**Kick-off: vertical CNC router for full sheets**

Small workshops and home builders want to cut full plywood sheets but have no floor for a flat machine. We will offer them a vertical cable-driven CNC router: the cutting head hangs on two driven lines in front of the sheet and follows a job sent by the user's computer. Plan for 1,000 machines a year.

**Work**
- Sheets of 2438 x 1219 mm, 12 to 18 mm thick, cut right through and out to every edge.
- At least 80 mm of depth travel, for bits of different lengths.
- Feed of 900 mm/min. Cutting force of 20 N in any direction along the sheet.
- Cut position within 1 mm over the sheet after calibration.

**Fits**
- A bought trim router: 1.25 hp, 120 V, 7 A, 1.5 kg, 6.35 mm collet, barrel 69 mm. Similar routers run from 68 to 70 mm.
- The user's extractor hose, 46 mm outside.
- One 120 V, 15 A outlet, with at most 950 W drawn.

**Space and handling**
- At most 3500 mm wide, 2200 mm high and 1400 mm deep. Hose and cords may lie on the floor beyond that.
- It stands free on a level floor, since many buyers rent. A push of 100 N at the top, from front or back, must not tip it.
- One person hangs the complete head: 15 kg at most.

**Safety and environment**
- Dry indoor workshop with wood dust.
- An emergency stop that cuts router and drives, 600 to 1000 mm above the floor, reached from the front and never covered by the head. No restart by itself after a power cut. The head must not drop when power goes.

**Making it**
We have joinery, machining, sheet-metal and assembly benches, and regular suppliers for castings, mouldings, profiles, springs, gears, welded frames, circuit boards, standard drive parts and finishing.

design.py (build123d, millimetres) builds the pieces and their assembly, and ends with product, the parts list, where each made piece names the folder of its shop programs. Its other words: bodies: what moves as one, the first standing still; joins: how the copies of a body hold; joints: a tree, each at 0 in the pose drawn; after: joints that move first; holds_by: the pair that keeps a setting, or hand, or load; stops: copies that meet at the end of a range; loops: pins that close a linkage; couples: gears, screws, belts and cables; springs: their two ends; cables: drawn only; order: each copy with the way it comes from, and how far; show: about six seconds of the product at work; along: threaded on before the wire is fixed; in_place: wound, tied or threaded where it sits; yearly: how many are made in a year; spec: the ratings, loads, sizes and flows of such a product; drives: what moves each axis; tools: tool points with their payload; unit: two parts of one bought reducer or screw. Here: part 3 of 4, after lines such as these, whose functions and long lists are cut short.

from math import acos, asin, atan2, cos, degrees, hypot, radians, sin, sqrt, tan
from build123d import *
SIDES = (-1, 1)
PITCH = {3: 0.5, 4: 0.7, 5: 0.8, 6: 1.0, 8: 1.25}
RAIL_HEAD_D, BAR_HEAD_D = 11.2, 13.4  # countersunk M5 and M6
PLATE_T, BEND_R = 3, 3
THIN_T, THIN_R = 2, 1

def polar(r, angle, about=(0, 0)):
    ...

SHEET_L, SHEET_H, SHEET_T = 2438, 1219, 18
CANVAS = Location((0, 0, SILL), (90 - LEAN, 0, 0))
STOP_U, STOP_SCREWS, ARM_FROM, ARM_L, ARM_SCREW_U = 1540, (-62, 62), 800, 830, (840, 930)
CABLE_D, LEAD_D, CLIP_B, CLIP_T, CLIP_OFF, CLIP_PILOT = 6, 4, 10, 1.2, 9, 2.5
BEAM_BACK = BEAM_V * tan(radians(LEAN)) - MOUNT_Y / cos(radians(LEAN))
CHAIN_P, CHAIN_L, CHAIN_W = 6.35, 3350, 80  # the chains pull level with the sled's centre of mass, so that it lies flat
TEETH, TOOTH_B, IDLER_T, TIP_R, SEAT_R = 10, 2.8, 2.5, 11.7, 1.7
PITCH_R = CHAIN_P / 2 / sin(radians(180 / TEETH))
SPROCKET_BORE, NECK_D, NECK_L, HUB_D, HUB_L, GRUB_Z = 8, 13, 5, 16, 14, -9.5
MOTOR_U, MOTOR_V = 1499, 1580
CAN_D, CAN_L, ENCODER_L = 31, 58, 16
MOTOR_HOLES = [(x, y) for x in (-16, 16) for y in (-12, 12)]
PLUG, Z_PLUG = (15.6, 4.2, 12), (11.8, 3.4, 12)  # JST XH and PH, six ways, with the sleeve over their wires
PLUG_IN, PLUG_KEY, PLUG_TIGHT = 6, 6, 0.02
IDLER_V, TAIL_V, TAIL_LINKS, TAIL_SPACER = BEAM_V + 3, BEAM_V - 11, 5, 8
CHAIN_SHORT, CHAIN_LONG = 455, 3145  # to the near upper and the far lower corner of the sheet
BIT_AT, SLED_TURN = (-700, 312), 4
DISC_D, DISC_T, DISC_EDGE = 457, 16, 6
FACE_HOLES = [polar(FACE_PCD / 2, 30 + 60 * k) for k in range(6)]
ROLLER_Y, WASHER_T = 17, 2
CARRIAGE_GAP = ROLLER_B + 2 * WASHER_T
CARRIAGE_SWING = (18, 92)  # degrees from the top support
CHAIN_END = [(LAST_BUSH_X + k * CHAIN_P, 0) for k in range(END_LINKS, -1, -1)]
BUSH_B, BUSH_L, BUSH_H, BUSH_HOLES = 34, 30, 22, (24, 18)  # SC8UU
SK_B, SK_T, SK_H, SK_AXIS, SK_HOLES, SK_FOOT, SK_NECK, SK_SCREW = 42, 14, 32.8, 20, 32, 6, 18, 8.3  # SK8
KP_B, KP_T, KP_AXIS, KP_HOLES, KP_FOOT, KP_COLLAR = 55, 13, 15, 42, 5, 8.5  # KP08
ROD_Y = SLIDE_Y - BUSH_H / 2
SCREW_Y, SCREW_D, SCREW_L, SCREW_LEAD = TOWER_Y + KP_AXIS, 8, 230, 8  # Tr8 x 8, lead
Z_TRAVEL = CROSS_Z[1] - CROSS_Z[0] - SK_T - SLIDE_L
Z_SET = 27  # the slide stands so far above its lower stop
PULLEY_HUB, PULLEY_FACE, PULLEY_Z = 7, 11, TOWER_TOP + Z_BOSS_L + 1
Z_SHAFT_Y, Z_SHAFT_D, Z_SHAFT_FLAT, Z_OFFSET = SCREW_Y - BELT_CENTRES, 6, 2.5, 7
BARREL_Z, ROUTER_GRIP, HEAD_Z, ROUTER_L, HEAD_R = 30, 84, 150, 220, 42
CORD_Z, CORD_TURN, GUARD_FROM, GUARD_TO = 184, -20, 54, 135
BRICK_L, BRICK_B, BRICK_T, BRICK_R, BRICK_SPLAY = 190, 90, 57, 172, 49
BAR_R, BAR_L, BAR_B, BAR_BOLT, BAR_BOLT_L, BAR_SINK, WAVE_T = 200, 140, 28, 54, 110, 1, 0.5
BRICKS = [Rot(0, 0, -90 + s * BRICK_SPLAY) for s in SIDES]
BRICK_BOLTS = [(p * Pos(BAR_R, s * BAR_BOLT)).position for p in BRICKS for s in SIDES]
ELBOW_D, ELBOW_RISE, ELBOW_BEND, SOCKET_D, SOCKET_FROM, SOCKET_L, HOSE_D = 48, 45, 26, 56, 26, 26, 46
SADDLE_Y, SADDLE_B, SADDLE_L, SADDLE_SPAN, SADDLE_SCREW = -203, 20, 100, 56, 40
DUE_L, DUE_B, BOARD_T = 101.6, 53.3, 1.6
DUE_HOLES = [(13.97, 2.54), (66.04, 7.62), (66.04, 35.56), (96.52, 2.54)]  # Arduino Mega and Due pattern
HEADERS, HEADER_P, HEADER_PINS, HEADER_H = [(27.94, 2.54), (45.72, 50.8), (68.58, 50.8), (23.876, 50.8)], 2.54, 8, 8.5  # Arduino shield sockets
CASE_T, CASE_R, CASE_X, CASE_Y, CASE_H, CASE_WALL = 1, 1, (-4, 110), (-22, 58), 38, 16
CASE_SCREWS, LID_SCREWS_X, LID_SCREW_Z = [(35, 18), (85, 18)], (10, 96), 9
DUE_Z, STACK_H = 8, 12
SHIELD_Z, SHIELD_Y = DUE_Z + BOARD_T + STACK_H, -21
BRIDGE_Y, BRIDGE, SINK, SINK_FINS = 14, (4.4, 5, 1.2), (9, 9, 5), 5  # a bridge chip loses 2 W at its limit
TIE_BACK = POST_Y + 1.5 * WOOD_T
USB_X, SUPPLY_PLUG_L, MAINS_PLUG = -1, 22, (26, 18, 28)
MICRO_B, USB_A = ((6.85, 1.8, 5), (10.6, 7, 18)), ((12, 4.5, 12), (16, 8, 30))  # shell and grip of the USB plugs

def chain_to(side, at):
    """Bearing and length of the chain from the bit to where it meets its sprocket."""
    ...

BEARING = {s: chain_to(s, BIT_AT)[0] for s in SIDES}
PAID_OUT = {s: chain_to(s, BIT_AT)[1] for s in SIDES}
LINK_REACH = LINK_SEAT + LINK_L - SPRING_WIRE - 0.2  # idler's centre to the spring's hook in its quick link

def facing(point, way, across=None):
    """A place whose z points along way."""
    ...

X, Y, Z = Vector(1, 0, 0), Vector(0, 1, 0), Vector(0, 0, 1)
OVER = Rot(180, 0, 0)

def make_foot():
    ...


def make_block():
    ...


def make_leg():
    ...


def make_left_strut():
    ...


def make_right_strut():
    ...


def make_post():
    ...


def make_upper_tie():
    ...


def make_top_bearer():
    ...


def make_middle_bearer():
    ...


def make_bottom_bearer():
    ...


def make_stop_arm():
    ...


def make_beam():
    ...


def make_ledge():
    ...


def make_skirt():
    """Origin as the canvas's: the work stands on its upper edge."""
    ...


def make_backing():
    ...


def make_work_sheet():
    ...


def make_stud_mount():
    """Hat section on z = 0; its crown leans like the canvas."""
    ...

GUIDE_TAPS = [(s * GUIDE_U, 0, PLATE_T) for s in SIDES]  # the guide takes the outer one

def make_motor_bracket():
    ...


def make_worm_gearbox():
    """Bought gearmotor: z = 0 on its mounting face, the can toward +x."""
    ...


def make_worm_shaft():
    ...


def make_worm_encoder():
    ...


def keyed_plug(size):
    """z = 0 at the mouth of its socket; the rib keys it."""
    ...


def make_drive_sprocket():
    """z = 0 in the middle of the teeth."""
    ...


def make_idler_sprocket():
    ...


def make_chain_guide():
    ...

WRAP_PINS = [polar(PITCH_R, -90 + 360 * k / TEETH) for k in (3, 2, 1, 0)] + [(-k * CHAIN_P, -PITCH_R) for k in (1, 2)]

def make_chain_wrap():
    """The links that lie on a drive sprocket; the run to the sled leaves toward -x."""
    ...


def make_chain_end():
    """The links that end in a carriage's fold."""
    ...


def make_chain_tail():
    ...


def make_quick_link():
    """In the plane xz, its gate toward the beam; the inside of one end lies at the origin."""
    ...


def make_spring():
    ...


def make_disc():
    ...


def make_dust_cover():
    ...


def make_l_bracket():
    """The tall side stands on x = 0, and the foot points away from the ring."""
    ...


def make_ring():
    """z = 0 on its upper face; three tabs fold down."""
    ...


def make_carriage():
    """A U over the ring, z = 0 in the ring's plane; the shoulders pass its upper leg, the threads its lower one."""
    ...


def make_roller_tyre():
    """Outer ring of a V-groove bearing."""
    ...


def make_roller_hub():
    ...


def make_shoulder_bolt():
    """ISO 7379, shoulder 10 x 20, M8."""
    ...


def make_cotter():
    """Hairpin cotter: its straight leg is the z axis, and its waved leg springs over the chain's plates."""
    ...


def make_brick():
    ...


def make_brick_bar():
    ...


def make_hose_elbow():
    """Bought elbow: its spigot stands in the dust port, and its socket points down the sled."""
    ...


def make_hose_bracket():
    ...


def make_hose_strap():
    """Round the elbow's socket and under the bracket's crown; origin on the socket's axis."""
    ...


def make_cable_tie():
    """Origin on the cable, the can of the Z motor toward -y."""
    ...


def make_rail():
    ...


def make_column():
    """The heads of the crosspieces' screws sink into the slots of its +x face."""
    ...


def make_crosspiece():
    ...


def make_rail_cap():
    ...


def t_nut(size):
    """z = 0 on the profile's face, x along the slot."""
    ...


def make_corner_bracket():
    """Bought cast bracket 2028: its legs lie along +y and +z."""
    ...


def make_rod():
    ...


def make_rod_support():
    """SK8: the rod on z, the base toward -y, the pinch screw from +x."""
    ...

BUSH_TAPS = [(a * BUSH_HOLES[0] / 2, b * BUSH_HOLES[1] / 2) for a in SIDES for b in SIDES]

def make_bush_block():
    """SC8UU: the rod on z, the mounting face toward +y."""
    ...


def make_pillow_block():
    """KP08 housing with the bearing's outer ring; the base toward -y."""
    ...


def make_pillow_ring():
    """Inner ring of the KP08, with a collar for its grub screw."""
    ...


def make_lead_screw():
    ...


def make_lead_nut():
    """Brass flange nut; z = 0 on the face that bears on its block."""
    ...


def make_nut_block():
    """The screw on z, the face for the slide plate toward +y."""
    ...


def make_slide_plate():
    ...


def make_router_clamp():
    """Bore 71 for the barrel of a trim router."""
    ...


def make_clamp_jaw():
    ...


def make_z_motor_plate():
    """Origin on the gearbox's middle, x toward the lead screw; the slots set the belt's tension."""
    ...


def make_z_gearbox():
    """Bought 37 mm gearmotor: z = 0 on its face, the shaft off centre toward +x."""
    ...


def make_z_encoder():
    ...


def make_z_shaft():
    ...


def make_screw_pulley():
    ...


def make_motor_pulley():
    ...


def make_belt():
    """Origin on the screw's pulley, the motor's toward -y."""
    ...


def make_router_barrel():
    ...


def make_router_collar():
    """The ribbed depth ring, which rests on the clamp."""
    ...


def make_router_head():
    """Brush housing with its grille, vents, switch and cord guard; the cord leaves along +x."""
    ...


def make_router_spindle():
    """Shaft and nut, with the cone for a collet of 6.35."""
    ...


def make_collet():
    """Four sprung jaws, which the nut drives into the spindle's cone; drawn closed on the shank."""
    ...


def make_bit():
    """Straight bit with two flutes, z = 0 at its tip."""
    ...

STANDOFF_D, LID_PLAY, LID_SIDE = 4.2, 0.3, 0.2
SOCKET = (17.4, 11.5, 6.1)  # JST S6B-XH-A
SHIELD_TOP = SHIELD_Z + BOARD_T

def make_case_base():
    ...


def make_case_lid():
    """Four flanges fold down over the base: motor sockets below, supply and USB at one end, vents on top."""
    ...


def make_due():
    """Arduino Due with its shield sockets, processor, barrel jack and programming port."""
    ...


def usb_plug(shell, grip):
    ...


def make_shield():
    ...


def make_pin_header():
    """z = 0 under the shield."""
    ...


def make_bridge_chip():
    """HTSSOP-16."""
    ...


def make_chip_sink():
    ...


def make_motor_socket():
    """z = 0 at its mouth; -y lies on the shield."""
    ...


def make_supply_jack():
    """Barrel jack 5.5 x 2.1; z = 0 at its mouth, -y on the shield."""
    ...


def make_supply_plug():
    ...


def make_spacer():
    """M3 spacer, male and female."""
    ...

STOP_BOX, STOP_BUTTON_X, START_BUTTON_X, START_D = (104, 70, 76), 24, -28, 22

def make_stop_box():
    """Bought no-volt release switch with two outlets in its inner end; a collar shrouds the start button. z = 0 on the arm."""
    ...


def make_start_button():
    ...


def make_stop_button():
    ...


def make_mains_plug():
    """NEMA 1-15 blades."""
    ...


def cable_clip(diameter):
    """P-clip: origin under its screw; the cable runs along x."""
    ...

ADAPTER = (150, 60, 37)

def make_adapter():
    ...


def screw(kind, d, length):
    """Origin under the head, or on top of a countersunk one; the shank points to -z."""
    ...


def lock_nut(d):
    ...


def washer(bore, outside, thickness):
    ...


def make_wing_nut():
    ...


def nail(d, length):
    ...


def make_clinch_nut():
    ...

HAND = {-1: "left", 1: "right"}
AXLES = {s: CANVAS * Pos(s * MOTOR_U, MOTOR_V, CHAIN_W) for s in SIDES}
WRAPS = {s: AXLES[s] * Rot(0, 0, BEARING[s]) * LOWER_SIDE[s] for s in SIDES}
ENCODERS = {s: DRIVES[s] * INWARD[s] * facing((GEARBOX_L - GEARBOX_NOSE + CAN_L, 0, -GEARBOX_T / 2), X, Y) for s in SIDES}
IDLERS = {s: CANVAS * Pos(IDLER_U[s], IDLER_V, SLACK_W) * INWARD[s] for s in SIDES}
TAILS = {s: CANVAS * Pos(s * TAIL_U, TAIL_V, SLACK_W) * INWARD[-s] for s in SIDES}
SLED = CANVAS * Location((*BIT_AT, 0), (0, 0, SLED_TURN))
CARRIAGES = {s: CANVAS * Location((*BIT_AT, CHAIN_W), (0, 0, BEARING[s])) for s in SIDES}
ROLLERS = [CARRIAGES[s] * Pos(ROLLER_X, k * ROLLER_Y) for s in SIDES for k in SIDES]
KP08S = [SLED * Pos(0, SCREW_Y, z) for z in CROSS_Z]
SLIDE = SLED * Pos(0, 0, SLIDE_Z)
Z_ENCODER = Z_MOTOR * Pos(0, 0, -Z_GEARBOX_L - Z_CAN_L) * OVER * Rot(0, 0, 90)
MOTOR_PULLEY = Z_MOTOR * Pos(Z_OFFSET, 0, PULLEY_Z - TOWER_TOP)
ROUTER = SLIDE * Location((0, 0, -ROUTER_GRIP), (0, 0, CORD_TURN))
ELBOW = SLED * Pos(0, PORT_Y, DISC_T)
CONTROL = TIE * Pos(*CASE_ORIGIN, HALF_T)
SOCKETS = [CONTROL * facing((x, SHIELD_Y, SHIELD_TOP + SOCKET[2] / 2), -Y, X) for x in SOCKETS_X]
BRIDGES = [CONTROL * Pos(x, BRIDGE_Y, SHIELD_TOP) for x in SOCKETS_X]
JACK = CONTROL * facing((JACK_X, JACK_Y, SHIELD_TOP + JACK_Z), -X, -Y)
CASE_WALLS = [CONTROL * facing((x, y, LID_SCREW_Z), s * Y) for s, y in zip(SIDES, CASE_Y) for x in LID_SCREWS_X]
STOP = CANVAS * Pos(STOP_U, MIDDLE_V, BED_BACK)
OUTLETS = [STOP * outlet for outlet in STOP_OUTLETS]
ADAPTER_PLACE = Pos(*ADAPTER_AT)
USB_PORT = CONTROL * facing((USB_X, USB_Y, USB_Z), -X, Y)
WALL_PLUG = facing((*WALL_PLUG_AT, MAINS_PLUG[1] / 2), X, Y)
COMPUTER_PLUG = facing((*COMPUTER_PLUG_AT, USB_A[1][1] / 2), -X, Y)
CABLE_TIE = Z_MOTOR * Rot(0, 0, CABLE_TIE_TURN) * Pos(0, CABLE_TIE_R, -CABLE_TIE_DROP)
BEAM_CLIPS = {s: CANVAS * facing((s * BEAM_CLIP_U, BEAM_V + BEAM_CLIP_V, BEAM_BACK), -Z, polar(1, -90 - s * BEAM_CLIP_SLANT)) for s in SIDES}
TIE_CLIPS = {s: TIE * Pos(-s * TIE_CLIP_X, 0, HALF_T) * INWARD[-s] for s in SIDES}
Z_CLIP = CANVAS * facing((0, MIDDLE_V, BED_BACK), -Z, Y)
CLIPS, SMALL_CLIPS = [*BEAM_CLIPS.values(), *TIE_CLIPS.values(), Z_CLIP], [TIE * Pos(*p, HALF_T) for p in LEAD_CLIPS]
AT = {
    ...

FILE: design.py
    "Brick bar": [SLED * p * Pos(BAR_R, 0, DISC_T + BRICK_T) for p in BRICKS],
    "Brick bolt": [SLED * Pos(p.X, p.Y, BAR_SINK) * OVER for p in BRICK_BOLTS],
    "Wave washer": [SLED * p * Pos(BAR_R, s * BAR_BOLT, DISC_T + BRICK_T + PLATE_T) for p in BRICKS for s in SIDES],
    "Wing nut": [SLED * p * Pos(BAR_R, s * BAR_BOLT, DISC_T + BRICK_T + PLATE_T + WAVE_T) for p in BRICKS for s in SIDES],
    "Hose elbow": [ELBOW],
    "Hose bracket": [SLED * Pos(0, SADDLE_Y, DISC_T)],
    "Hose wood screw": [SLED * Pos(s * SADDLE_SCREW, SADDLE_Y, DISC_T + THIN_T) for s in SIDES],
    "Hose strap": [SLED * Pos(0, SADDLE_Y, DISC_T + ELBOW_RISE)],
    "Cable tie": [CABLE_TIE],
    "Case base": [CONTROL],
    "Standoff": [CONTROL * Pos(*p) for p in DUE_HOLES],
    "Clinch nut": [p * OVER * Pos(0, 0, CASE_T) for p in CASE_WALLS],
    "Case screw": [CONTROL * Pos(*p, CASE_T) for p in CASE_SCREWS] + [STOP * Pos(x, 0, PLATE_T) for x in STOP_SCREWS],
    "Due": [CONTROL * Pos(0, 0, DUE_Z)],
    "Spacer": [CONTROL * Pos(*p, DUE_Z + BOARD_T) for p in DUE_HOLES],
    "Shield": [CONTROL * Pos(0, 0, SHIELD_Z)],
    "Pin header": [CONTROL * Pos(*p, SHIELD_Z) for p in HEADERS],
    "Bridge chip": BRIDGES,
    "Chip sink": [p * Pos(0, 0, BRIDGE[2]) for p in BRIDGES],
    "Motor socket": SOCKETS,
    "Supply jack": [JACK],
    "Shield screw": [CONTROL * Pos(*p, SHIELD_TOP) for p in DUE_HOLES],
    "Case lid": [CONTROL],
    "Lid screw": [p * Pos(0, 0, LID_SIDE + CASE_T) for p in CASE_WALLS],
    "Motor plug": SOCKETS + [ENCODERS[s] * Pos(0, 0, ENCODER_L) for s in SIDES],
    "Z plug": [Z_ENCODER * Pos(0, 0, ENCODER_L)],
    "Cable clip": CLIPS,
    "Small clip": SMALL_CLIPS,
    "Clip screw": [p * Pos(0, 0, 2 * CLIP_T) for p in CLIPS + SMALL_CLIPS],
    "Supply plug": [JACK],
    "Stop box": [STOP],
    "Stop button": [STOP * Pos(STOP_BUTTON_X, 0, STOP_BOX[2])],
    "Start button": [STOP * Pos(START_BUTTON_X, 0, STOP_BOX[2])],
    "Mains plug": OUTLETS,
    "Adapter": [ADAPTER_PLACE],
    "Wall plug": [WALL_PLUG],
    "USB plug": [USB_PORT],
    "Computer plug": [COMPUTER_PLUG],
}


def placed(name, piece):
    return [place * piece for place in AT[name]]


if __name__ == "__main__":
    assembly = Compound(children=[
        *placed("Foot", make_foot()),  # Foot
        *placed("Block", make_block()),  # Block
        *placed("Post", make_post()),  # Post
        *placed("Leg", make_leg()),  # Leg
        *placed("Left strut", make_left_strut()),  # Left strut
        *placed("Right strut", make_right_strut()),  # Right strut
        *placed("Upper tie", make_upper_tie()),  # Upper tie
        *placed("Post screw", screw("WOOD", 5, 70)),  # Post screw
        *placed("Frame screw", screw("WOOD", 5, 70)),  # Frame screw
        *placed("Tie screw", screw("WOOD", 5, 70)),  # Tie screw
        *placed("Stud mount", make_stud_mount()),  # Stud mount
        *placed("Mount screw", screw("TAPPING", 4.8, 32)),  # Mount screw
        *placed("Beam screw", screw("TAPPING", 4.8, 32)),  # Beam screw
        *placed("Top bearer", make_top_bearer()),  # Top bearer
        *placed("Middle bearer", make_middle_bearer()),  # Middle bearer
        *placed("Bottom bearer", make_bottom_bearer()),  # Bottom bearer
        *placed("Bearer screw", screw("WOOD", 5, 80)),  # Bearer screw
        *placed("Stop arm", make_stop_arm()),  # Stop arm
        *placed("Arm screw", screw("WOOD", 5, 70)),  # Arm screw
        *placed("Backing", make_backing()),  # Backing
        *placed("Backing screw", screw("WOOD", 5, 40)),  # Backing screw
        *placed("Skirt", make_skirt()),  # Skirt
        *placed("Skirt screw", screw("WOOD", 5, 70)),  # Skirt screw
        *placed("Joint screw", screw("WOOD", 5, 60)),  # Joint screw
        *placed("Work sheet", make_work_sheet()),  # Work sheet
        *placed("Sheet screw", screw("WOOD", 4, 30)),  # Sheet screw
        *placed("Beam", make_beam()),  # Beam
        *placed("Ledge", make_ledge()),  # Ledge
        *placed("Ledge screw", screw("WOOD", 4, 40)),  # Ledge screw
        *placed("Motor bracket", make_motor_bracket()),  # Motor bracket
        *placed("Bracket screw", screw("TAPPING", 4.8, 32)),  # Bracket screw
        *placed("Worm gearbox", make_worm_gearbox()),  # Worm gearbox
        *placed("Worm encoder", make_worm_encoder()),  # Worm encoder
        *placed("Worm shaft", make_worm_shaft()),  # Worm shaft
        *placed("Motor washer", washer(4.3, 9, 0.8)),  # Motor washer
        *placed("Motor screw", screw("ISO7045", 4, 10)),  # Motor screw
        *placed("Drive sprocket", make_drive_sprocket()),  # Drive sprocket
        *placed("Sprocket grub", screw("ISO4026", 4, 5)),  # Sprocket grub
        *placed("Chain guide", make_chain_guide()),  # Chain guide
        *placed("Guide screw", screw("ISO7045", 4, 30)),  # Guide screw
        *placed("Chain wrap", make_chain_wrap()),  # Chain wrap
        *placed("Chain tail", make_chain_tail()),  # Chain tail
        *placed("Tail spacer", washer(2.5, 6, TAIL_SPACER)),  # Tail spacer
        *placed("Small nail", nail(2.2, 40)),  # Small nail
        *placed("Idler sprocket", make_idler_sprocket()),  # Idler sprocket
        *placed("Quick link", make_quick_link()),  # Quick link
        *placed("Spring", make_spring()),  # Spring
        *placed("Disc", make_disc()),  # Disc
        *placed("Dust cover", make_dust_cover()),  # Dust cover
        *placed("Cover screw", screw("TAPPING", 2.9, 13)),  # Cover screw
        *placed("L-bracket", make_l_bracket()),  # L-bracket
        *placed("Bracket wood screw", screw("TAPPING", 2.9, 16)),  # Bracket wood screw
        *placed("Ring", make_ring()),  # Ring
        *placed("Ring bolt", screw("ISO7380", 3, 12)),  # Ring bolt
        *placed("Ring nut", lock_nut(3)),  # Ring nut
        *placed("Carriage", make_carriage()),  # Carriage
        *placed("Roller tyre", make_roller_tyre()),  # Roller tyre
        *placed("Roller hub", make_roller_hub()),  # Roller hub
        *placed("Roller washer", washer(10.5, 20, WASHER_T)),  # Roller washer
        *placed("Shoulder bolt", make_shoulder_bolt()),  # Shoulder bolt
        *placed("Roller nut", lock_nut(8)),  # Roller nut
        *placed("Chain end", make_chain_end()),  # Chain end
        *placed("Cotter", make_cotter()),  # Cotter
        *placed("Rail", make_rail()),  # Rail
        *placed("Rail cap", make_rail_cap()),  # Rail cap
        *placed("Rail T-nut", t_nut(5)),  # Rail T-nut
        *placed("Rail bolt", screw("ISO10642", 5, 20)),  # Rail bolt
        *placed("Corner bracket", make_corner_bracket()),  # Corner bracket
        *placed("Corner T-nut", t_nut(5)),  # Corner T-nut
        *placed("Corner bolt", screw("ISO7380", 5, 8)),  # Corner bolt
        *placed("Column", make_column()),  # Column
        *placed("Crosspiece", make_crosspiece()),  # Crosspiece
        *placed("Column bolt", screw("ISO4762", 5, 25)),  # Column bolt
        *placed("Rod support", make_rod_support()),  # Rod support
        *placed("Pinch screw", screw("ISO4762", 4, 12)),  # Pinch screw
        *placed("Support T-nut", t_nut(5)),  # Support T-nut
        *placed("Support washer", washer(5.3, 10, 1)),  # Support washer
        *placed("Support bolt", screw("ISO4762", 5, 12)),  # Support bolt
        *placed("Rod", make_rod()),  # Rod
        *placed("Pillow block", make_pillow_block()),  # Pillow block
        *placed("Pillow ring", make_pillow_ring()),  # Pillow ring
        *placed("Pillow grub", screw("ISO4026", 3, 3)),  # Pillow grub
        *placed("Small T-nut", t_nut(4)),  # Small T-nut
        *placed("Pillow bolt", screw("ISO4762", 4, 10)),  # Pillow bolt
        *placed("Lead screw", make_lead_screw()),  # Lead screw
        *placed("Lead nut", make_lead_nut()),  # Lead nut
        *placed("Nut screw", screw("ISO4762", 3, 10)),  # Nut screw
        *placed("Nut block", make_nut_block()),  # Nut block
        *placed("Bush block", make_bush_block()),  # Bush block
        *placed("Slide plate", make_slide_plate()),  # Slide plate
        *placed("Slide screw", screw("ISO4762", 4, 10)),  # Slide screw
        *placed("Router clamp", make_router_clamp()),  # Router clamp
        *placed("Clamp bolt", screw("ISO7380", 5, 12)),  # Clamp bolt
        *placed("Clamp jaw", make_clamp_jaw()),  # Clamp jaw
        *placed("Jaw bolt", screw("ISO4762", 5, 20)),  # Jaw bolt
        *placed("Z motor plate", make_z_motor_plate()),  # Z motor plate
        *placed("Plate bolt", screw("ISO7380", 4, 8)),  # Plate bolt
        *placed("Z gearbox", make_z_gearbox()),  # Z gearbox
        *placed("Z encoder", make_z_encoder()),  # Z encoder
        *placed("Z shaft", make_z_shaft()),  # Z shaft
        *placed("Z motor bolt", screw("ISO7380", 3, 8)),  # Z motor bolt
        *placed("Motor pulley", make_motor_pulley()),  # Motor pulley
        *placed("Large grub", screw("ISO4026", 4, 8)),  # Large grub
        *placed("Screw pulley", make_screw_pulley()),  # Screw pulley
        *placed("Small grub", screw("ISO4026", 3, 5)),  # Small grub
        *placed("Belt", make_belt()),  # Belt
        *placed("Router barrel", make_router_barrel()),  # Router barrel

        *placed("Router collar", make_router_collar()),  # Router collar
        *placed("Router head", make_router_head()),  # Router head
        *placed("Router spindle", make_router_spindle()),  # Router spindle
        *placed("Collet", make_collet()),  # Collet
        *placed("Bit", make_bit()),  # Bit
        *placed("Brick", make_brick()),  # Brick
        *placed("Brick bar", make_brick_bar()),  # Brick bar
        *placed("Brick bolt", screw("ISO10642", 6, BAR_BOLT_L)),  # Brick bolt
        *placed("Wave washer", washer(6.4, 12, WAVE_T)),  # Wave washer
        *placed("Wing nut", make_wing_nut()),  # Wing nut
        *placed("Hose elbow", make_hose_elbow()),  # Hose elbow
        *placed("Hose bracket", make_hose_bracket()),  # Hose bracket
        *placed("Hose wood screw", screw("TAPPING", 2.9, 16)),  # Hose wood screw
        *placed("Hose strap", make_hose_strap()),  # Hose strap
        *placed("Cable tie", make_cable_tie()),  # Cable tie
        *placed("Case base", make_case_base()),  # Case base
        *placed("Standoff", washer(3, STANDOFF_D, DUE_Z)),  # Standoff
        *placed("Clinch nut", make_clinch_nut()),  # Clinch nut
        *placed("Case screw", screw("TAPPING", 3.5, 16)),  # Case screw
        *placed("Due", make_due()),  # Due
        *placed("Spacer", make_spacer()),  # Spacer
        *placed("Shield", make_shield()),  # Shield
        *placed("Pin header", make_pin_header()),  # Pin header
        *placed("Bridge chip", make_bridge_chip()),  # Bridge chip
        *placed("Chip sink", make_chip_sink()),  # Chip sink
        *placed("Motor socket", make_motor_socket()),  # Motor socket
        *placed("Supply jack", make_supply_jack()),  # Supply jack
        *placed("Shield screw", screw("ISO7045", 3, 6)),  # Shield screw
        *placed("Case lid", make_case_lid()),  # Case lid
        *placed("Lid screw", screw("ISO7045", 3, 5)),  # Lid screw
        *placed("Motor plug", keyed_plug(PLUG)),  # Motor plug
        *placed("Z plug", keyed_plug(Z_PLUG)),  # Z plug
        *placed("Cable clip", cable_clip(CABLE_D)),  # Cable clip
        *placed("Small clip", cable_clip(LEAD_D)),  # Small clip
        *placed("Clip screw", screw("TAPPING", 3.5, 16)),  # Clip screw
        *placed("Supply plug", make_supply_plug()),  # Supply plug
        *placed("Stop box", make_stop_box()),  # Stop box
        *placed("Stop button", make_stop_button()),  # Stop button
        *placed("Start button", make_start_button()),  # Start button
        *placed("Mains plug", make_mains_plug()),  # Mains plug
        *placed("Adapter", make_adapter()),  # Adapter
        *placed("Wall plug", make_mains_plug()),  # Wall plug
        *placed("USB plug", usb_plug(*MICRO_B)),  # USB plug
        *placed("Computer plug", usb_plug(*USB_A)),  # Computer plug
    ])


# ---------------------------------------------------------------- the product
def every(*names):
    return [f"{name}-{k + 1}" for name in names for k in range(len(AT[name]))]


def one_side(side, *names):
    """The left or the right half of the copies."""
    return [c for name in names for c in (every(name)[: len(AT[name]) // 2] if side < 0 else every(name)[len(AT[name]) // 2:])]


def point(place, *at):
    return [round(v, 3) for v in (place * Pos(*at)).position] if at else [round(v, 3) for v in place.position]


def way(place, direction=Z):
    return [round(v, 6) for v in (place * Pos(direction)).position - place.position]


def put(copies, direction, travel):
    return {"put": [copies] if isinstance(copies, str) else copies, "from": direction, "travel": travel}


def inward(copies, travel, direction=Z):
    """Steps that bring each copy in along its own axis; those that point one way go together."""
    steps = {}
    for copy in every(copies) if isinstance(copies, str) else copies:
        name, _, number = copy.rpartition("-")
        steps.setdefault(tuple(round(v, 4) + 0.0 for v in way(AT[name][int(number) - 1], direction)), []).append(copy)
    return [put(group, list(axis), travel) for axis, group in steps.items()]


def made(material, finish, **more):
    return {"material": material, "finish": finish, **more}


def bought(name, finish=None, material=None, **more):
    return {"bought": name, **({"finish": finish} if finish else {}), **({"material": material} if material else {}), **more}


def thread(d, start, end, male=False):
    return {"male": male, "d": d, "pitch": PITCH[d], "from": list(start), "to": list(end)}


def lead(diameter, finish, *stations):
    """A cable through (body, point) or (body, point, direction); elsewhere it heads from the station before to the one after."""
    at = [Vector(s[1]) for s in stations]
    heads = [s[2] if len(s) > 2 else ((at[k + 1] - at[k]).normalized() if k + 1 < len(at) else Vector()) + ((at[k] - at[k - 1]).normalized() if k else Vector()) for k, s in enumerate(stations)]
    return {"d": diameter, "finish": finish, "through": [[s[0], list(s[1]), [round(v, 4) for v in Vector(h).normalized()]] for s, h in zip(stations, heads)]}


def fixed(*points):
    return [("frame", p) for p in points]


def backward(direction):
    return [-v for v in direction]


OUT, UPHILL, RIGHT = way(CANVAS), way(CANVAS, Y), way(CANVAS, X)
SLED_X, SLED_Y = way(SLED, X), way(SLED, Y)
GREY, BLUE, BLACK, BRIGHT, DARK_STEEL = "#62656f paint", "#1546a8 paint", "black plastic", "aluminium", "blackened steel"
WORM = "worm gear motor 12 V 2 A, 290:1, 20 rpm, 3 N m, with Hall encoder of 8148 counts a turn"
Z_DRIVE = "spur gear motor 12 V 1 A, 37 mm, 131:1, 45 rpm, 0.9 N m, with Hall encoder"
TRIM_ROUTER = "trim router motor 120 V 7 A, 1.25 hp, 16000 to 27000 rpm, double insulated, with switch"
V_BEARING, KP08, TR8 = "V-groove ball bearing 10 x 30 x 14, sealed", "pillow block ball bearing KP08", "lead screw Tr8 x 8, four starts, 230 long, with brass flange nut"
STOP_SWITCH = "no-volt release switch box 120 V 15 A, two poles, double insulated, with latching emergency stop, start button, fuse and two outlets"
CHAIN_STEEL, CHAIN_D = "#55534e steel", 5.4
ROUND_TEETH = TIP_R + CHAIN_D / 2 + 0.1


def taut_run(s):
    """From the sled up to the links on the sprocket."""
    up = way(CARRIAGES[s], X)
    return lead(CHAIN_D, CHAIN_STEEL, (f"{HAND[s]} carriage", point(CARRIAGES[s], CHAIN_END[0][0] + 3, 0, 0), up),
                (f"{HAND[s]} wrap", point(WRAPS[s], WRAP_PINS[-1][0] - 3, -PITCH_R, 0), up), (f"{HAND[s]} sprocket", point(WRAPS[s], WRAP_PINS[-1][0], -PITCH_R, 0), up))


def slack_run(s):
    """From the links on the sprocket along the beam, round the idler and back to the nail."""
    idler, top, far = f"{HAND[s]} idler", point(AXLES[s], -s * 2, ROUND_TEETH, 0), point(IDLERS[s], 0, -s * ROUND_TEETH, 0)
    slope = Vector(far) - Vector(top)
    leaving = [(f"{HAND[s]} {body}", point(WRAPS[s], *polar(ROUND_TEETH, a), 0), way(WRAPS[s], Vector(polar(1, a + 90)))) for body, a in (("sprocket", 25), ("wrap", 35))]
    return lead(CHAIN_D, CHAIN_STEEL, *leaving, ("frame", top, slope), (idler, far, slope), (idler, point(IDLERS[s], ROUND_TEETH, 0, 0), backward(UPHILL)),
                (idler, point(IDLERS[s], 0, s * ROUND_TEETH, 0), way(IDLERS[s], -X)), ("frame", point(TAILS[s], -TAIL_LINKS * CHAIN_P - 3, 0, 0), way(TAILS[s], X)))


def plugged(place, body="frame", leaving=True):
    """The two stations at which a motor cable leaves or enters its plug."""
    head = way(place) if leaving else backward(way(place))
    return [(body, point(place, 0, 0, PLUG[2] - PLUG_IN + z), head) for z in (0, 8)][:: 1 if leaving else -1]


def clipped(clip, diameter=CABLE_D, sense=1):
    """The station in a cable clip."""
    return "frame", point(clip, 0, CLIP_OFF, diameter / 2 + CLIP_T), way(clip, sense * X)


def into(plug, length):
    """The last station of a lead, at the back of its plug."""
    return "frame", point(plug, 0, 0, length), backward(way(plug))


def to_stop(lane, end, length=0):
    """Up from the floor behind the right leg, and along the back of the canvas and the arm into the stop box."""
    return [*fixed(*[point(CANVAS, u + lane * CORD_LANE, v, w) for u, v, w in STOP_WAY]), into(end, length + ARM_RUN), into(end, length)]


# How the cables and the hose hang and lie
MOTOR_CABLE, CORD = "#1c5cc8 plastic", "black rubber"
BEHIND = TIE_BACK + SHIELD_TOP + SOCKET[2] / 2
HOSE_MOUTH = -SOCKET_FROM - SOCKET_L
BEAM_DROP = {-1: [(-1290, 1475, -30), (-1170, 1230, -62)], 1: [(1276, 1475, -30), (1182, 1320, -55), (1098, 1230, -66)]}  # behind the plane that the sled sweeps
TIE_RUN = [(1110, TIE_BACK - 10, 1345), (980, BEHIND + 10, 1150), (650, BEHIND, 1090)]
STOP_WAY, CORD_LANE, ARM_RUN = [(860, -130, -300), (970, 70, -200), (1105, 240, -160), (1135, 390, -95)], 14, 240
WALL_INLET = STOP * facing((-STOP_BOX[0] / 2, 0, 22), -X)
Z_LOOP = [(-2, -54, Y), (14, -36, Z), (0, 0, Z), (20, 18, Y)]  # back from the plug and under the cable tie
Z_CABLE = [(-590, -110, 310), (-490, -95, 165), (-365, -40, 85), (-220, 130, 4), (-130, 170, 3), (-115, 255, 3), (-185, 240, 3), (-165, 110, 9),
           (-35, 80, 3), (135, 400, 3), (250, 560, 3), (420, 620, 3), (400, 750, 3), (170, 700, 10), (50, 420, 60), (12, 230, 480)]
ROUTER_CORD = [(-350, -110, 425), (-205, -70, 335), (-120, -70, 315), (25, -85, 235), (45, -75, 165), (10, -25, 50), (-80, 20, 4), (-205, 60, 4),
               (-330, 250, 4), (-220, 540, 4), (200, 470, 4), (640, 400, 4)]
HOSE = [(-640, -135, 290), (-600, -200, 155), (-605, -330, 60), (-655, -560, 24), (-770, -740, 24), (-930, -720, 24), (-1005, -520, 24),
        (-1010, -235, 24), (-955, 110, 30), (-910, 395, 60), (-850, 600, 95), (-650, 700, 110), (-400, 700, 120)]
SUPPLY_LEAD = [(-100, 720, 3), (150, 620, 150), (200, BEHIND + 30, 700), (205, BEHIND + 20, 1080)]
ADAPTER_CORD = [(-490, 740, 4), (-460, 660, 4), (0, 660, 4), (520, 660, 4), (740, 480, 4)]
WALL_LEAD = [(-900, 845, 5), (-300, 830, 5), (300, 800, 5), (700, 720, 5), (820, 480, 5)]
USB_LEAD = [(235, BEHIND + 20, 1100), (255, 540, 500), (330, 560, 3), (560, 430, 3)]


def motor_cable(s):
    """From the encoder over the back of the beam, behind the canvas and along the tie, and in a loop up into its socket."""
    return lead(CABLE_D, MOTOR_CABLE, *plugged(ENCODERS[s] * Pos(0, 0, ENCODER_L)), *fixed(point(CANVAS, s * 1345, MOTOR_V - 10, BEAM_BACK - 2)), clipped(BEAM_CLIPS[s]),
                *fixed(*[point(CANVAS, *p) for p in BEAM_DROP[s]], *[(s * x, y, z) for x, y, z in TIE_RUN]), clipped(TIE_CLIPS[s]),
                *fixed((s * 200, BEHIND - 10, 1090), (s * 80, BEHIND, 1020)), *plugged(SOCKETS[1 - s], leaving=False))


def pose(at, lift=0, turn=0):
    """Joint values that bring the bit to a place on the sheet, with the sled upright."""
    (bearing, left), (_, right) = chain_to(-1, at), chain_to(1, at)
    return {"left chain": round(left - PAID_OUT[-1], 1), "right chain": round(right - PAID_OUT[1], 1), "left ring": round(BEARING[-1] - bearing + turn - SLED_TURN, 1), "z": lift}


PLUNGE, SAFE = -22, 35
CUT = [(-560, 990), (-440, 950), (-320, 866), (-200, 778), (-120, 754), (-40, 806), (60, 950), (160, 990), (320, 990), (480, 990), (640, 990), (815, 990)]
TRAVERSE = [(500, 620), (150, 420), (-280, 330)]
FULL_SWING = pose((0, 520))  # here the chains stand so far apart that both carriages can run from support to support
RING_AT = {-1: BEARING[-1] - 90 - SLED_TURN, 1: 90 + SLED_TURN - BEARING[1]}
PINNED = ["Carriage", "Roller hub", "Roller washer", "Shoulder bolt", "Roller nut"]

product = {
    "name": "Vertical chain-driven CNC router on its free-standing frame",
    "yearly": 1000,
    "pieces": {
        **{name: {"folder": name.lower().replace(" ", "_").replace("-", "_"), **entry} for name, entry in {
            **{name: made("spruce", GREY) for name in ("Foot", "Post", "Leg", "Upper tie", "Stop arm", "Beam", "Ledge")},
            **{name: made("spruce", "spruce") for name in ("Block", "Left strut", "Right strut", "Top bearer", "Middle bearer", "Bottom bearer")},
            "Skirt": made("spruce", "#6d727e paint"),
            "Backing": made("plywood", "pine"),
            **{name: made("mild steel S235", BLUE) for name in ("Stud mount", "L-bracket", "Ring", "Slide plate")},
            "Motor bracket": made("mild steel S235", BLUE, threads=[thread(4, p, (*p[:2], 0)) for p in GUIDE_TAPS]),
            "Brick bar": made("structural steel S355", BLUE),
            "Z motor plate": made("mild steel S235", "zinc steel"),
            **{name: made("steel DC01", BLUE) for name in ("Carriage", "Hose bracket", "Case base", "Case lid")},
            "Drive sprocket": made("steel C45", DARK_STEEL, threads=[thread(4, (HUB_D / 2, 0, GRUB_Z), (SPROCKET_BORE / 2, 0, GRUB_Z))]),
            "Idler sprocket": made("steel C45", DARK_STEEL),
            "Chain guide": made("acetal (POM)", "white plastic"),
            "Spring": made("spring steel", "zinc steel"),
            "Disc": made("MDF", "#0f1c48 paint"),
            "Dust cover": made("acrylic", "clear"),
            **{name: made("aluminium 6063-T6", BRIGHT) for name in ("Rail", "Column", "Crosspiece")},
            "Rod": made("hardened shaft steel", "steel"),
            "Nut block": made("aluminium 6061-T6", BRIGHT),
            **{name: made("aluminium 6061-T6", "black anodised") for name in ("Router clamp", "Clamp jaw")},
            "Shield": made("FR4", "green"),
        }.items()},
        # Grub screws, and the screws of the Z unit that have no lock nut, go in with medium thread-locker.
        "Work sheet": bought("hardwood plywood 2438 x 1219 x 18, partly cut", "#b98a68 paint", "plywood", prop=True),
        **{name: bought("WOOD 5x70") for name in ("Post screw", "Frame screw", "Tie screw", "Arm screw", "Skirt screw")},
        "Bearer screw": bought("WOOD 5x80"),
        "Joint screw": bought("WOOD 5x60"),
        "Backing screw": bought("WOOD 5x40"),
        "Ledge screw": bought("WOOD 4x40", DARK_STEEL),
        "Sheet screw": bought("WOOD 4x30", DARK_STEEL),
        **{name: bought("TAPPING 4.8x32") for name in ("Mount screw", "Beam screw", "Bracket screw")},
        "Worm gearbox": bought(WORM, "zinc steel", "steel", grams=430, threads=[thread(4, (*p, 0), (*p, -9)) for p in MOTOR_HOLES]),
        "Worm encoder": bought(WORM, BLACK, grams=15),
        "Worm shaft": bought(WORM, "steel", "steel", grams=20),
        "Motor washer": bought("ISO7089 M4"),
        "Motor screw": bought("ISO7045 M4x10"),
        "Sprocket grub": bought("ISO4026 M4x5", DARK_STEEL),
        "Guide screw": bought("ISO7045 M4x30"),
        "Tail spacer": bought("nylon spacer 2.5 x 6 x 8", BLACK, "PA6"),
        "Small nail": bought("wire nail 2.2 x 40", "zinc steel", "steel"),
        "Chain wrap": bought("roller chain ANSI 25, 3350 long, breaks at 3.5 kN: links on the sprocket", CHAIN_STEEL, "steel"),
        "Chain end": bought("roller chain ANSI 25, 3350 long, breaks at 3.5 kN: links at the sled", CHAIN_STEEL, "steel"),
        "Chain tail": bought("roller chain ANSI 25, 3350 long, breaks at 3.5 kN: links at the nail", CHAIN_STEEL, "steel"),
        "Quick link": bought("quick link 3.5 mm with screw gate", "zinc steel", "steel"),
        **{name: bought("TAPPING 2.9x16") for name in ("Bracket wood screw", "Hose wood screw")},
        "Cover screw": bought("TAPPING 2.9x13"),
        "Ring bolt": bought("ISO7380 M3x12", DARK_STEEL),
        "Ring nut": bought("ISO10511 M3"),
        "Roller tyre": bought(V_BEARING, "steel", "steel"),
        "Roller hub": bought(V_BEARING, "steel", "steel"),
        "Roller washer": bought("ISO7089 M10"),
        "Shoulder bolt": bought("shoulder screw ISO 7379, 10 x 20, M8", DARK_STEEL, "steel", threads=[thread(8, (0, 0, -CARRIAGE_GAP - THIN_T), (0, 0, -CARRIAGE_GAP - THIN_T - 13), True)]),
        "Roller nut": bought("ISO7040 M8"),
        "Cotter": bought("hairpin cotter clip 2.5 mm", "zinc steel", "spring steel", flexible=True),
        "Rail cap": bought("end cap for 20 x 20 profile", "light grey plastic", "PA6"),
        **{name: bought("T-nut M5 for 6 mm slots", "zinc steel", "steel", threads=[thread(5, (0, 0, -0.6), (0, 0, -5.4))]) for name in ("Rail T-nut", "Corner T-nut", "Support T-nut")},
        "Small T-nut": bought("T-nut M4 for 6 mm slots", "zinc steel", "steel", threads=[thread(4, (0, 0, -0.6), (0, 0, -5.4))]),
        "Rail bolt": bought("ISO10642 M5x20"),
        "Corner bracket": bought("cast corner bracket 2028", BRIGHT, "aluminium"),
        "Corner bolt": bought("ISO7380 M5x8"),
        "Column bolt": bought("ISO4762 M5x25"),
        "Rod support": bought("shaft support SK8", BRIGHT, "aluminium", threads=[thread(4, (-0.6, SK_SCREW, 0), (-SK_NECK / 2, SK_SCREW, 0))]),
        "Pinch screw": bought("ISO4762 M4x12", DARK_STEEL),
        "Support washer": bought("ISO7089 M5"),
        "Support bolt": bought("ISO4762 M5x12"),
        "Pillow block": bought(KP08, "zinc", "zinc"),
        "Pillow ring": bought(KP08, "steel", "steel", threads=[thread(3, (0, 6, KP_COLLAR), (0, SCREW_D / 2, KP_COLLAR))]),
        "Pillow grub": bought("ISO4026 M3x3", DARK_STEEL),
        **{name: bought("ISO4762 M4x10") for name in ("Pillow bolt", "Slide screw")},
        "Lead screw": bought(TR8, "stainless steel", "stainless steel"),
        "Lead nut": bought(TR8, "brass", "brass"),
        "Nut screw": bought("ISO4762 M3x10"),
        "Bush block": bought("linear ball bearing block SC8UU", BRIGHT, "aluminium", grams=52, threads=[thread(4, (x, BUSH_H / 2, z), (x, BUSH_H / 2 - 9, z)) for x, z in BUSH_TAPS]),
        "Clamp bolt": bought("ISO7380 M5x12"),
        "Jaw bolt": bought("ISO4762 M5x20", DARK_STEEL),
        "Plate bolt": bought("ISO7380 M4x8"),
        "Z gearbox": bought(Z_DRIVE, "zinc steel", "steel", grams=230, threads=[thread(3, (*p, 0), (*p, -7)) for p in FACE_HOLES]),
        "Z encoder": bought(Z_DRIVE, BLACK, grams=15),
        "Z shaft": bought(Z_DRIVE, "steel", "steel", grams=8),
        "Z motor bolt": bought("ISO7380 M3x8", DARK_STEEL),
        "Motor pulley": bought("timing pulley XL, 20 teeth, bore 6", BRIGHT, "aluminium", threads=[thread(4, d * 11 + Z * PULLEY_HUB / 2, d * Z_SHAFT_D / 2 + Z * PULLEY_HUB / 2) for d in (X, Y)]),
        "Screw pulley": bought("timing pulley XL, 10 teeth, bore 8", BRIGHT, "aluminium", threads=[thread(3, d * 9.5 + Z * PULLEY_HUB / 2, d * SCREW_D / 2 + Z * PULLEY_HUB / 2) for d in (X, Y)]),
        "Large grub": bought("ISO4026 M4x8", DARK_STEEL),
        "Small grub": bought("ISO4026 M3x5", DARK_STEEL),
        "Belt": bought("timing belt 106XL037", "black rubber", "rubber"),
        "Router barrel": bought(TRIM_ROUTER, BRIGHT, "aluminium", grams=1050),
        "Router collar": bought(TRIM_ROUTER, BLACK, grams=30),
        "Router head": bought(TRIM_ROUTER, "#242426 plastic", grams=380),
        "Router spindle": bought(TRIM_ROUTER, DARK_STEEL, "steel", grams=90),
        "Collet": bought(TRIM_ROUTER, "steel", "spring steel", flexible=True),
        "Bit": bought("straight carbide router bit 6.35, two flutes", "steel", "steel"),
        "Brick": bought("concrete brick 190 x 90 x 57, medium weight", "#7d8185 paint", "concrete", grams=1800),
        "Brick bolt": bought("countersunk screw M6 x 110, fully threaded", "zinc steel", "steel", threads=[thread(6, (0, 0, 3 - BAR_HEAD_D / 2), (0, 0, -BAR_BOLT_L), True)]),
        "Wave washer": bought("DIN137 M6"),
        "Wing nut": bought("DIN315 M6"),
        "Hose elbow": bought("dust hose elbow 48, 90 degrees, with spigot for a port of 32", "dark grey plastic", "PVC"),
        "Hose strap": bought("hook-and-loop strap 12 wide", "black fabric", "fabric"),
        "Cable tie": bought("cable tie 3.6 x 200", "red plastic", "PA6"),
        "Cable clip": bought("P-clip for cable of 6", BLACK, "PA6"),
        "Small clip": bought("P-clip for cable of 4", BLACK, "PA6"),
        "Standoff": bought("STANDOFF M3x8"),
        "Clinch nut": bought("CLINCH M3"),
        **{name: bought("TAPPING 3.5x16") for name in ("Case screw", "Clip screw")},
        "Due": bought("Arduino Due controller module, 3.3 V logic, 7 to 12 V in", "#12708a plastic", "FR4", grams=22),
        "Spacer": bought("hexagon spacer M3 x 12, male and female", "brass", "brass", threads=[thread(3, (0, 0, 0), (0, 0, -6), True), thread(3, (0, 0, STACK_H), (0, 0, STACK_H - 7))]),
        "Pin header": bought("pin header 1 x 8, pitch 2.54", BLACK),
        "Bridge chip": bought("H-bridge chip DRV8874, HTSSOP-16, 37 V, 6 A peak", BLACK),
        "Chip sink": bought("stick-on heat sink 9 x 9 x 5", BRIGHT, "aluminium"),
        "Motor socket": bought("JST XH socket S6B-XH-A, six pins, 3 A", "white plastic"),
        "Supply jack": bought("barrel jack PJ-063AH, 5.5 x 2.1, 8 A", BLACK),
        "Shield screw": bought("ISO7045 M3x6"),
        "Lid screw": bought("ISO7045 M3x5"),
        "Motor plug": bought("JST XH plug XHP-6, keyed, 3 A", "white plastic"),
        "Z plug": bought("JST PH plug PHR-6, keyed, 2 A", "white plastic"),
        "Supply plug": bought("barrel plug 5.5 x 2.1, 8 A", BLACK),
        "Stop box": bought(STOP_SWITCH, "yellow plastic", grams=420),
        "Stop button": bought(STOP_SWITCH, "red plastic", grams=20),
        "Start button": bought(STOP_SWITCH, "green plastic", grams=5),
        **{name: bought("mains plug NEMA 1-15", BLACK) for name in ("Mains plug", "Wall plug")},
        "USB plug": bought("USB plug, micro-B", "light grey plastic"),
        "Computer plug": bought("USB plug, type A", "white plastic"),
        "Adapter": bought("mains adapter 100 to 240 V, 12 V 8 A, double insulated, fused", BLACK, grams=450),
    },
    "bodies": {
        "frame": every("Foot"),
        **{f"{HAND[s]} sprocket": one_side(s, "Worm shaft", "Drive sprocket", "Sprocket grub") for s in SIDES},
        **{f"{HAND[s]} wrap": one_side(s, "Chain wrap") for s in SIDES},
        **{f"{HAND[s]} idler": one_side(s, "Idler sprocket", "Quick link") for s in SIDES},  # the sprocket turns freely on its quick link
        **{f"{HAND[s]} carriage": one_side(s, *PINNED, "Chain end", "Cotter") for s in SIDES},
        **{f"roller {k + 1}": [c] for k, c in enumerate(every("Roller tyre"))},
        "sled": every("Disc", "Dust cover", "Cover screw", "L-bracket", "Bracket wood screw", "Ring", "Ring bolt", "Ring nut", "Rail", "Rail cap", "Rail T-nut", "Rail bolt",
                      "Corner bracket", "Corner T-nut", "Corner bolt", "Column", "Crosspiece", "Column bolt", "Rod support", "Pinch screw", "Support T-nut",
                      "Support washer", "Support bolt", "Rod", "Pillow block", "Small T-nut", "Pillow bolt", "Z motor plate", "Plate bolt", "Z gearbox", "Z encoder", "Z motor bolt",
                      "Belt", "Brick", "Brick bar", "Brick bolt", "Wave washer", "Wing nut", "Hose elbow", "Hose bracket", "Hose wood screw", "Hose strap", "Cable tie", "Z plug"),
        "z slide": every("Lead nut", "Nut screw", "Nut block", "Bush block", "Slide plate", "Slide screw", "Router clamp", "Clamp bolt", "Clamp jaw", "Jaw bolt",
                         "Router barrel", "Router collar", "Router head"),
        "lead screw": every("Lead screw", "Pillow ring", "Pillow grub", "Screw pulley", "Small grub"),
        "z motor": every("Z shaft", "Motor pulley", "Large grub"),
        "spindle": every("Router spindle", "Collet", "Bit"),
    },
    "joins": [
        *[[a, b, "linked"] for a, b in zip(every("Idler sprocket"), every("Quick link"))],
        *[[a, b, "snap"] for a, b in zip(every("Cotter"), every("Chain end"))],
        *[[a, b, "press"] for a, b in zip(every("Rail cap"), every("Rail", "Rail"))],  # ribs on the pegs crush in the cores
        *[[a, b, "clamp"] for a, b in zip(every("Rod support"), every("Rod", "Rod"))],
        ["Clamp jaw-1", "Router barrel-1", "clamp"],
        *[[a, b, "clamp"] for a, b in zip(every("Brick bar"), every("Brick"))],  # no collar: two wing nuts draw the bar down on the brick
        *[[a, b, "linked"] for a, b in zip(every("Chain end"), every("Carriage"))],  # it passes through the fold and hangs by its cotter
        *[[a, b, "linked"] for a, b in zip(every("Chain tail"), every("Small nail"))],  # the nail passes through its last bush
        ["Collet-1", "Bit-1", "clamp"],
        ["Hose strap-1", "Hose elbow-1", "tie"],
        ["Hose strap-1", "Hose bracket-1", "tie"],
        ["Cable tie-1", "Z gearbox-1", "tie"],
        *[[c, "Case base-1", "press"] for c in every("Standoff", "Clinch nut")],  # self-clinching: the sheet flows into a groove under the knurl
        *[[c, "Shield-1", "solder"] for c in every("Bridge chip", "Pin header", "Motor socket", "Supply jack")],
        *[[a, b, "glue"] for a, b in zip(every("Chip sink"), every("Bridge chip"))],
        # Plugs are held by their sprung contacts and friction catches, and come out by hand
        *[[a, b, "press"] for a, b in zip(every("Motor plug", "Z plug"), every("Motor socket", "Worm encoder", "Z encoder"))],
        *[[a, b, "press"] for a, b in zip(every("Supply plug", "USB plug", "Mains plug"), every("Supply jack", "Due", "Stop box", "Stop box"))],
    ],
    # Only those pairs of chain lengths are used that put the bit on the sheet. The bricks keep the sled upright under the carriages;
    # in the lower corners the near carriage comes against the top support and turns the sled by a few degrees.
    "joints": [
        *[{"name": f"{HAND[s]} sprocket", "type": "hinge", "on": "frame", "moves": f"{HAND[s]} sprocket", "at": point(AXLES[s]), "axis": OUT} for s in SIDES],
        {"name": "left swing", "type": "hinge", "on": "frame", "moves": "left wrap", "at": point(AXLES[-1]), "axis": OUT},
        *[{"name": f"{HAND[s]} chain", "type": "slide", "on": on, "moves": end, "at": point(WRAPS[s], 0, -PITCH_R, 0), "axis": way(CARRIAGES[s], s * X),
           "range": [round(CHAIN_SHORT - PAID_OUT[s]), round(CHAIN_LONG - PAID_OUT[s])],
           "after": {f"{HAND[-s]} chain": round(chain_to(-s, (s * SHEET_L / 2, SHEET_H))[1] - PAID_OUT[-s])}}
          for s, on, end in ((-1, "left wrap", "left carriage"), (1, "right carriage", "right wrap"))],
        {"name": "z", "type": "slide", "on": "sled", "moves": "z slide", "at": point(SLIDE, 0, ROD_Y, 0), "axis": OUT, "range": [-Z_SET, Z_TRAVEL - Z_SET]},
        *[{"name": f"{HAND[s]} ring", "type": "hinge", "on": on, "moves": moves, "at": point(CARRIAGES[s]), "axis": OUT,
           "range": [round(RING_AT[s] - a, 1) for a in CARRIAGE_SWING[::-1]], "holds_by": "load",
           "after": {chain: FULL_SWING[chain] for chain in ("left chain", "right chain")}}
          for s, on, moves in ((-1, "left carriage", "sled"), (1, "sled", "right carriage"))],
        *[{"name": f"roller {k + 1}", "type": "hinge", "on": f"{HAND[SIDES[k // 2]]} carriage", "moves": f"roller {k + 1}", "at": point(p), "axis": OUT} for k, p in enumerate(ROLLERS)],
        # The idlers have no rail: each floats in its loop of chain, which the spring draws along the beam above the ledge
        *[{"name": f"{HAND[s]} idler", "type": "slide", "on": "frame", "moves": f"{HAND[s]} idler", "at": point(IDLERS[s]), "axis": [s, 0, 0],
           "range": [round((CHAIN_SHORT - PAID_OUT[s]) / 2) - 1, round((CHAIN_LONG - PAID_OUT[s]) / 2) + 1]} for s in SIDES],
        {"name": "lead screw", "type": "hinge", "on": "sled", "moves": "lead screw", "at": point(KP08S[1]), "axis": OUT},
        {"name": "z motor", "type": "hinge", "on": "sled", "moves": "z motor", "at": point(MOTOR_PULLEY), "axis": OUT},
        {"name": "spindle", "type": "hinge", "on": "z slide", "moves": "spindle", "at": point(ROUTER, 0, 0, BARREL_Z), "axis": backward(OUT)},
    ],
    "loops": [{"between": ["frame", "right wrap"], "at": point(AXLES[1]), "axis": OUT}],
    "stops": [{"joint": "z", "at": -Z_SET, "between": ["Bush block-1", "Rod support-1"]}, {"joint": "z", "at": Z_TRAVEL - Z_SET, "between": ["Bush block-2", "Rod support-3"]}],
    "couples": [
        *[{"follows": f"{HAND[s]} sprocket", "drive": f"{HAND[s]} chain", "ratio": -s * 360 / (TEETH * CHAIN_P), "cable": True} for s in SIDES],
        *[{"follows": f"{HAND[s]} idler", "drive": f"{HAND[s]} sprocket", "ratio": -s * TEETH * CHAIN_P / 2 / 360, "cable": True} for s in SIDES],
        {"follows": "lead screw", "drive": "z", "ratio": -360 / SCREW_LEAD, "between": ["Lead screw-1", "Lead nut-1"], "unit": True},
        {"follows": "z motor", "drive": "lead screw", "between": ["Motor pulley-1", "Screw pulley-1"], "belt": "Belt-1"},
    ],
    # With its initial tension the spring pulls with 6 to 18 N over the sheet; the slack run takes half, always less than the sled's pull.
    "springs": [{"copy": "Spring-1", "from": ["left idler", point(IDLERS[-1], LINK_REACH, 0, 0)], "to": ["right idler", point(IDLERS[1], LINK_REACH, 0, 0)]}],
    # The sled of 11.5 kg pulls on each chain with 21 N in the far lower corner and 240 N at the top centre. The peaks are the bridges' current limits.
    "drives": [
        *[{"joint": f"{HAND[s]} chain", "by": one_side(s, "Worm gearbox", "Worm shaft"), "rated": 290, "peak": 390, "speed": 17} for s in SIDES],
        {"joint": "z", "by": ["Z gearbox-1", "Z shaft-1"], "rated": 150, "peak": 270, "speed": 12},
        {"joint": "spindle", "by": ["Router barrel-1", "Router spindle-1"], "rated": 0.2, "peak": 0.4, "speed": 27000 * 6},
    ],
    "tools": [{"on": "Bit-1", "at": point(AT["Bit"][0]), "payload_kg": 1.5}],
    # Mains 120 V 15 A: wall lead to the stop box, whose self-holding contactor feeds both outlets, so router and drives.
    #   The latching button, or a loss of mains, drops it; only the start button pulls it in again.
    #   Router 7 A: its own cord, from outlet 1. Adapter: from outlet 2. Both, and the box, are double insulated and take no earth.
    # 12 V 8 A: adapter to jack J1 and fuse F1 on the shield; it feeds the three bridges (7.2 A at their limits) and the Due's VIN (0.2 A).
    #   Right motor 2 A: bridge U10, socket J2. Left motor 2 A: U30, J4. Both limit at 2.7 A. Z motor 1 A: U20, J3, limited at 1.8 A.
    #   The bridges have their own dead time, brake state, and guards against shorts and heat. The Due's pins 2 to 7 switch them, pin 9 wakes them
    #   and pin 10 reads their faults. Pin 8 watches the 12 V: when the stop cuts it, the Due puts the bridges to sleep and holds the job.
    # 3.3 V 0.1 A: the Due's regulator, to the three Hall encoders; A and B return to the Due's pins 14 to 19.
    #   Each blue cable has six cores: two for the motor, two for the encoder's supply, A and B.
    #   EEPROM U1, on pins 20 and 21, keeps the calibration, the chain lengths and the depth while the power is off.
    # USB: from the computer to the Due. There are no brakes, fans or limit switches: the worms lock themselves.
    "cables": [
        *[run(s) for s in SIDES for run in (taut_run, slack_run)],
        *[motor_cable(s) for s in SIDES],
        lead(CABLE_D, MOTOR_CABLE, *plugged(AT["Z plug"][0], "sled"), *[("sled", point(CABLE_TIE, 0, y, z), way(CABLE_TIE, head)) for y, z, head in Z_LOOP],
             *fixed(*Z_CABLE), clipped(Z_CLIP), *fixed((5, 350, 900), (0, BEHIND - 25, 990)), *plugged(SOCKETS[1], leaving=False)),
        lead(7, CORD, ("z slide", point(ROUTER, GUARD_TO, 0, CORD_Z), way(ROUTER, X)), ("z slide", point(ROUTER, 215, -75, CORD_Z - 45)), *fixed(*ROUTER_CORD), *to_stop(1, OUTLETS[0], MAINS_PLUG[2])),
        lead(HOSE_D, "#2b282b rubber", *[("sled", point(ELBOW, 0, HOSE_MOUTH + y, ELBOW_RISE), backward(SLED_Y)) for y in (12, -30)], *fixed(*HOSE)),
        lead(LEAD_D, CORD, ("frame", point(ADAPTER_PLACE, ADAPTER[0] / 2, 0, ADAPTER[2] / 2), RIGHT), *fixed(*SUPPLY_LEAD), clipped(SMALL_CLIPS[0], LEAD_D), into(JACK, SUPPLY_PLUG_L)),
        lead(6, CORD, ("frame", point(ADAPTER_PLACE, -ADAPTER[0] / 2, 0, ADAPTER[2] / 2), backward(RIGHT)), *fixed(*ADAPTER_CORD), *to_stop(0, OUTLETS[1], MAINS_PLUG[2])),
        lead(9, "#c8401e rubber", ("frame", point(WALL_PLUG, 0, 0, MAINS_PLUG[2]), RIGHT), *fixed(*WALL_LEAD), *to_stop(2, WALL_INLET)),
        lead(LEAD_D, "light grey plastic", ("frame", point(USB_PORT, 0, 0, MICRO_B[1][2]), RIGHT), clipped(SMALL_CLIPS[1], LEAD_D, -1), *fixed(*USB_LEAD), into(COMPUTER_PLUG, USB_A[1][2])),
    ],
    "order": [
        put(every("Foot"), [0, 0, 1], 100),
        put(every("Block", "Leg", "Left strut", "Right strut"), [0, 0, 1], 100),
        put(every("Post"), [0, 0, 1], 1900),
        *inward("Post screw", 75), *inward("Frame screw", 75),
        *inward("Upper tie", 50), *inward("Tie screw", 75),
        {"group": "top bearer", "steps": [{"put": ["Top bearer-1"]}, put(every("Stud mount")[:2], backward(OUT), 50), *inward(every("Beam screw")[:4], 35)]},
        put("@top bearer", [0, -1, 0], 150), *inward(every("Mount screw")[:4], 35),
        put(every("Middle bearer", "Bottom bearer"), OUT, 100), *inward("Bearer screw", 85),
        put("Stop arm-1", backward(OUT), 20), *inward("Arm screw", 75),
        put("Skirt-1", OUT, 50), *inward("Skirt screw", 75), *inward("Joint screw", 65),
        put("Backing-1", OUT, 50), *inward("Backing screw", 50),
        {"group": "top beam", "steps": [
            {"put": ["Beam-1"]}, *inward("Ledge", 20), *inward("Ledge screw", 45),
            put(every("Stud mount")[2:], backward(OUT), 50), *inward(every("Beam screw")[4:], 35),
            put(every("Motor bracket"), OUT, 50), *inward("Bracket screw", 35),
            *[put(one_side(s, "Worm gearbox", "Worm encoder", "Worm shaft"), backward(OUT), 70) for s in SIDES],
            *inward("Motor washer", 10), *inward("Motor screw", 15),
            *inward("Drive sprocket", 25), *inward("Sprocket grub", 10),
            *inward("Chain guide", 30), *inward("Guide screw", 35)]},
        put("@top beam", [0, -1, 0], 150), *inward(every("Mount screw")[4:], 35),
        {"group": "case", "steps": [{"put": ["Case base-1"]}, *inward("Standoff", 12, -Z), *inward("Clinch nut", 5)]},
        put("@case", [0, 1, 0], 50), put(every("Stop box", "Stop button", "Start button"), OUT, 130), *inward("Case screw", 20),
        *inward("Due", 30), *inward("Spacer", 12),
        {"group": "shield", "steps": [{"put": ["Shield-1"]}, *inward("Bridge chip", 10), *inward("Pin header", 10, -Z),
                                      put(every("Motor socket", "Supply jack"), [0, 1, 0], 15), *inward("Chip sink", 15)]},
        put("@shield", [0, 1, 0], 30), *inward("Shield screw", 10), *inward("Case lid", 45), *inward("Lid screw", 10),
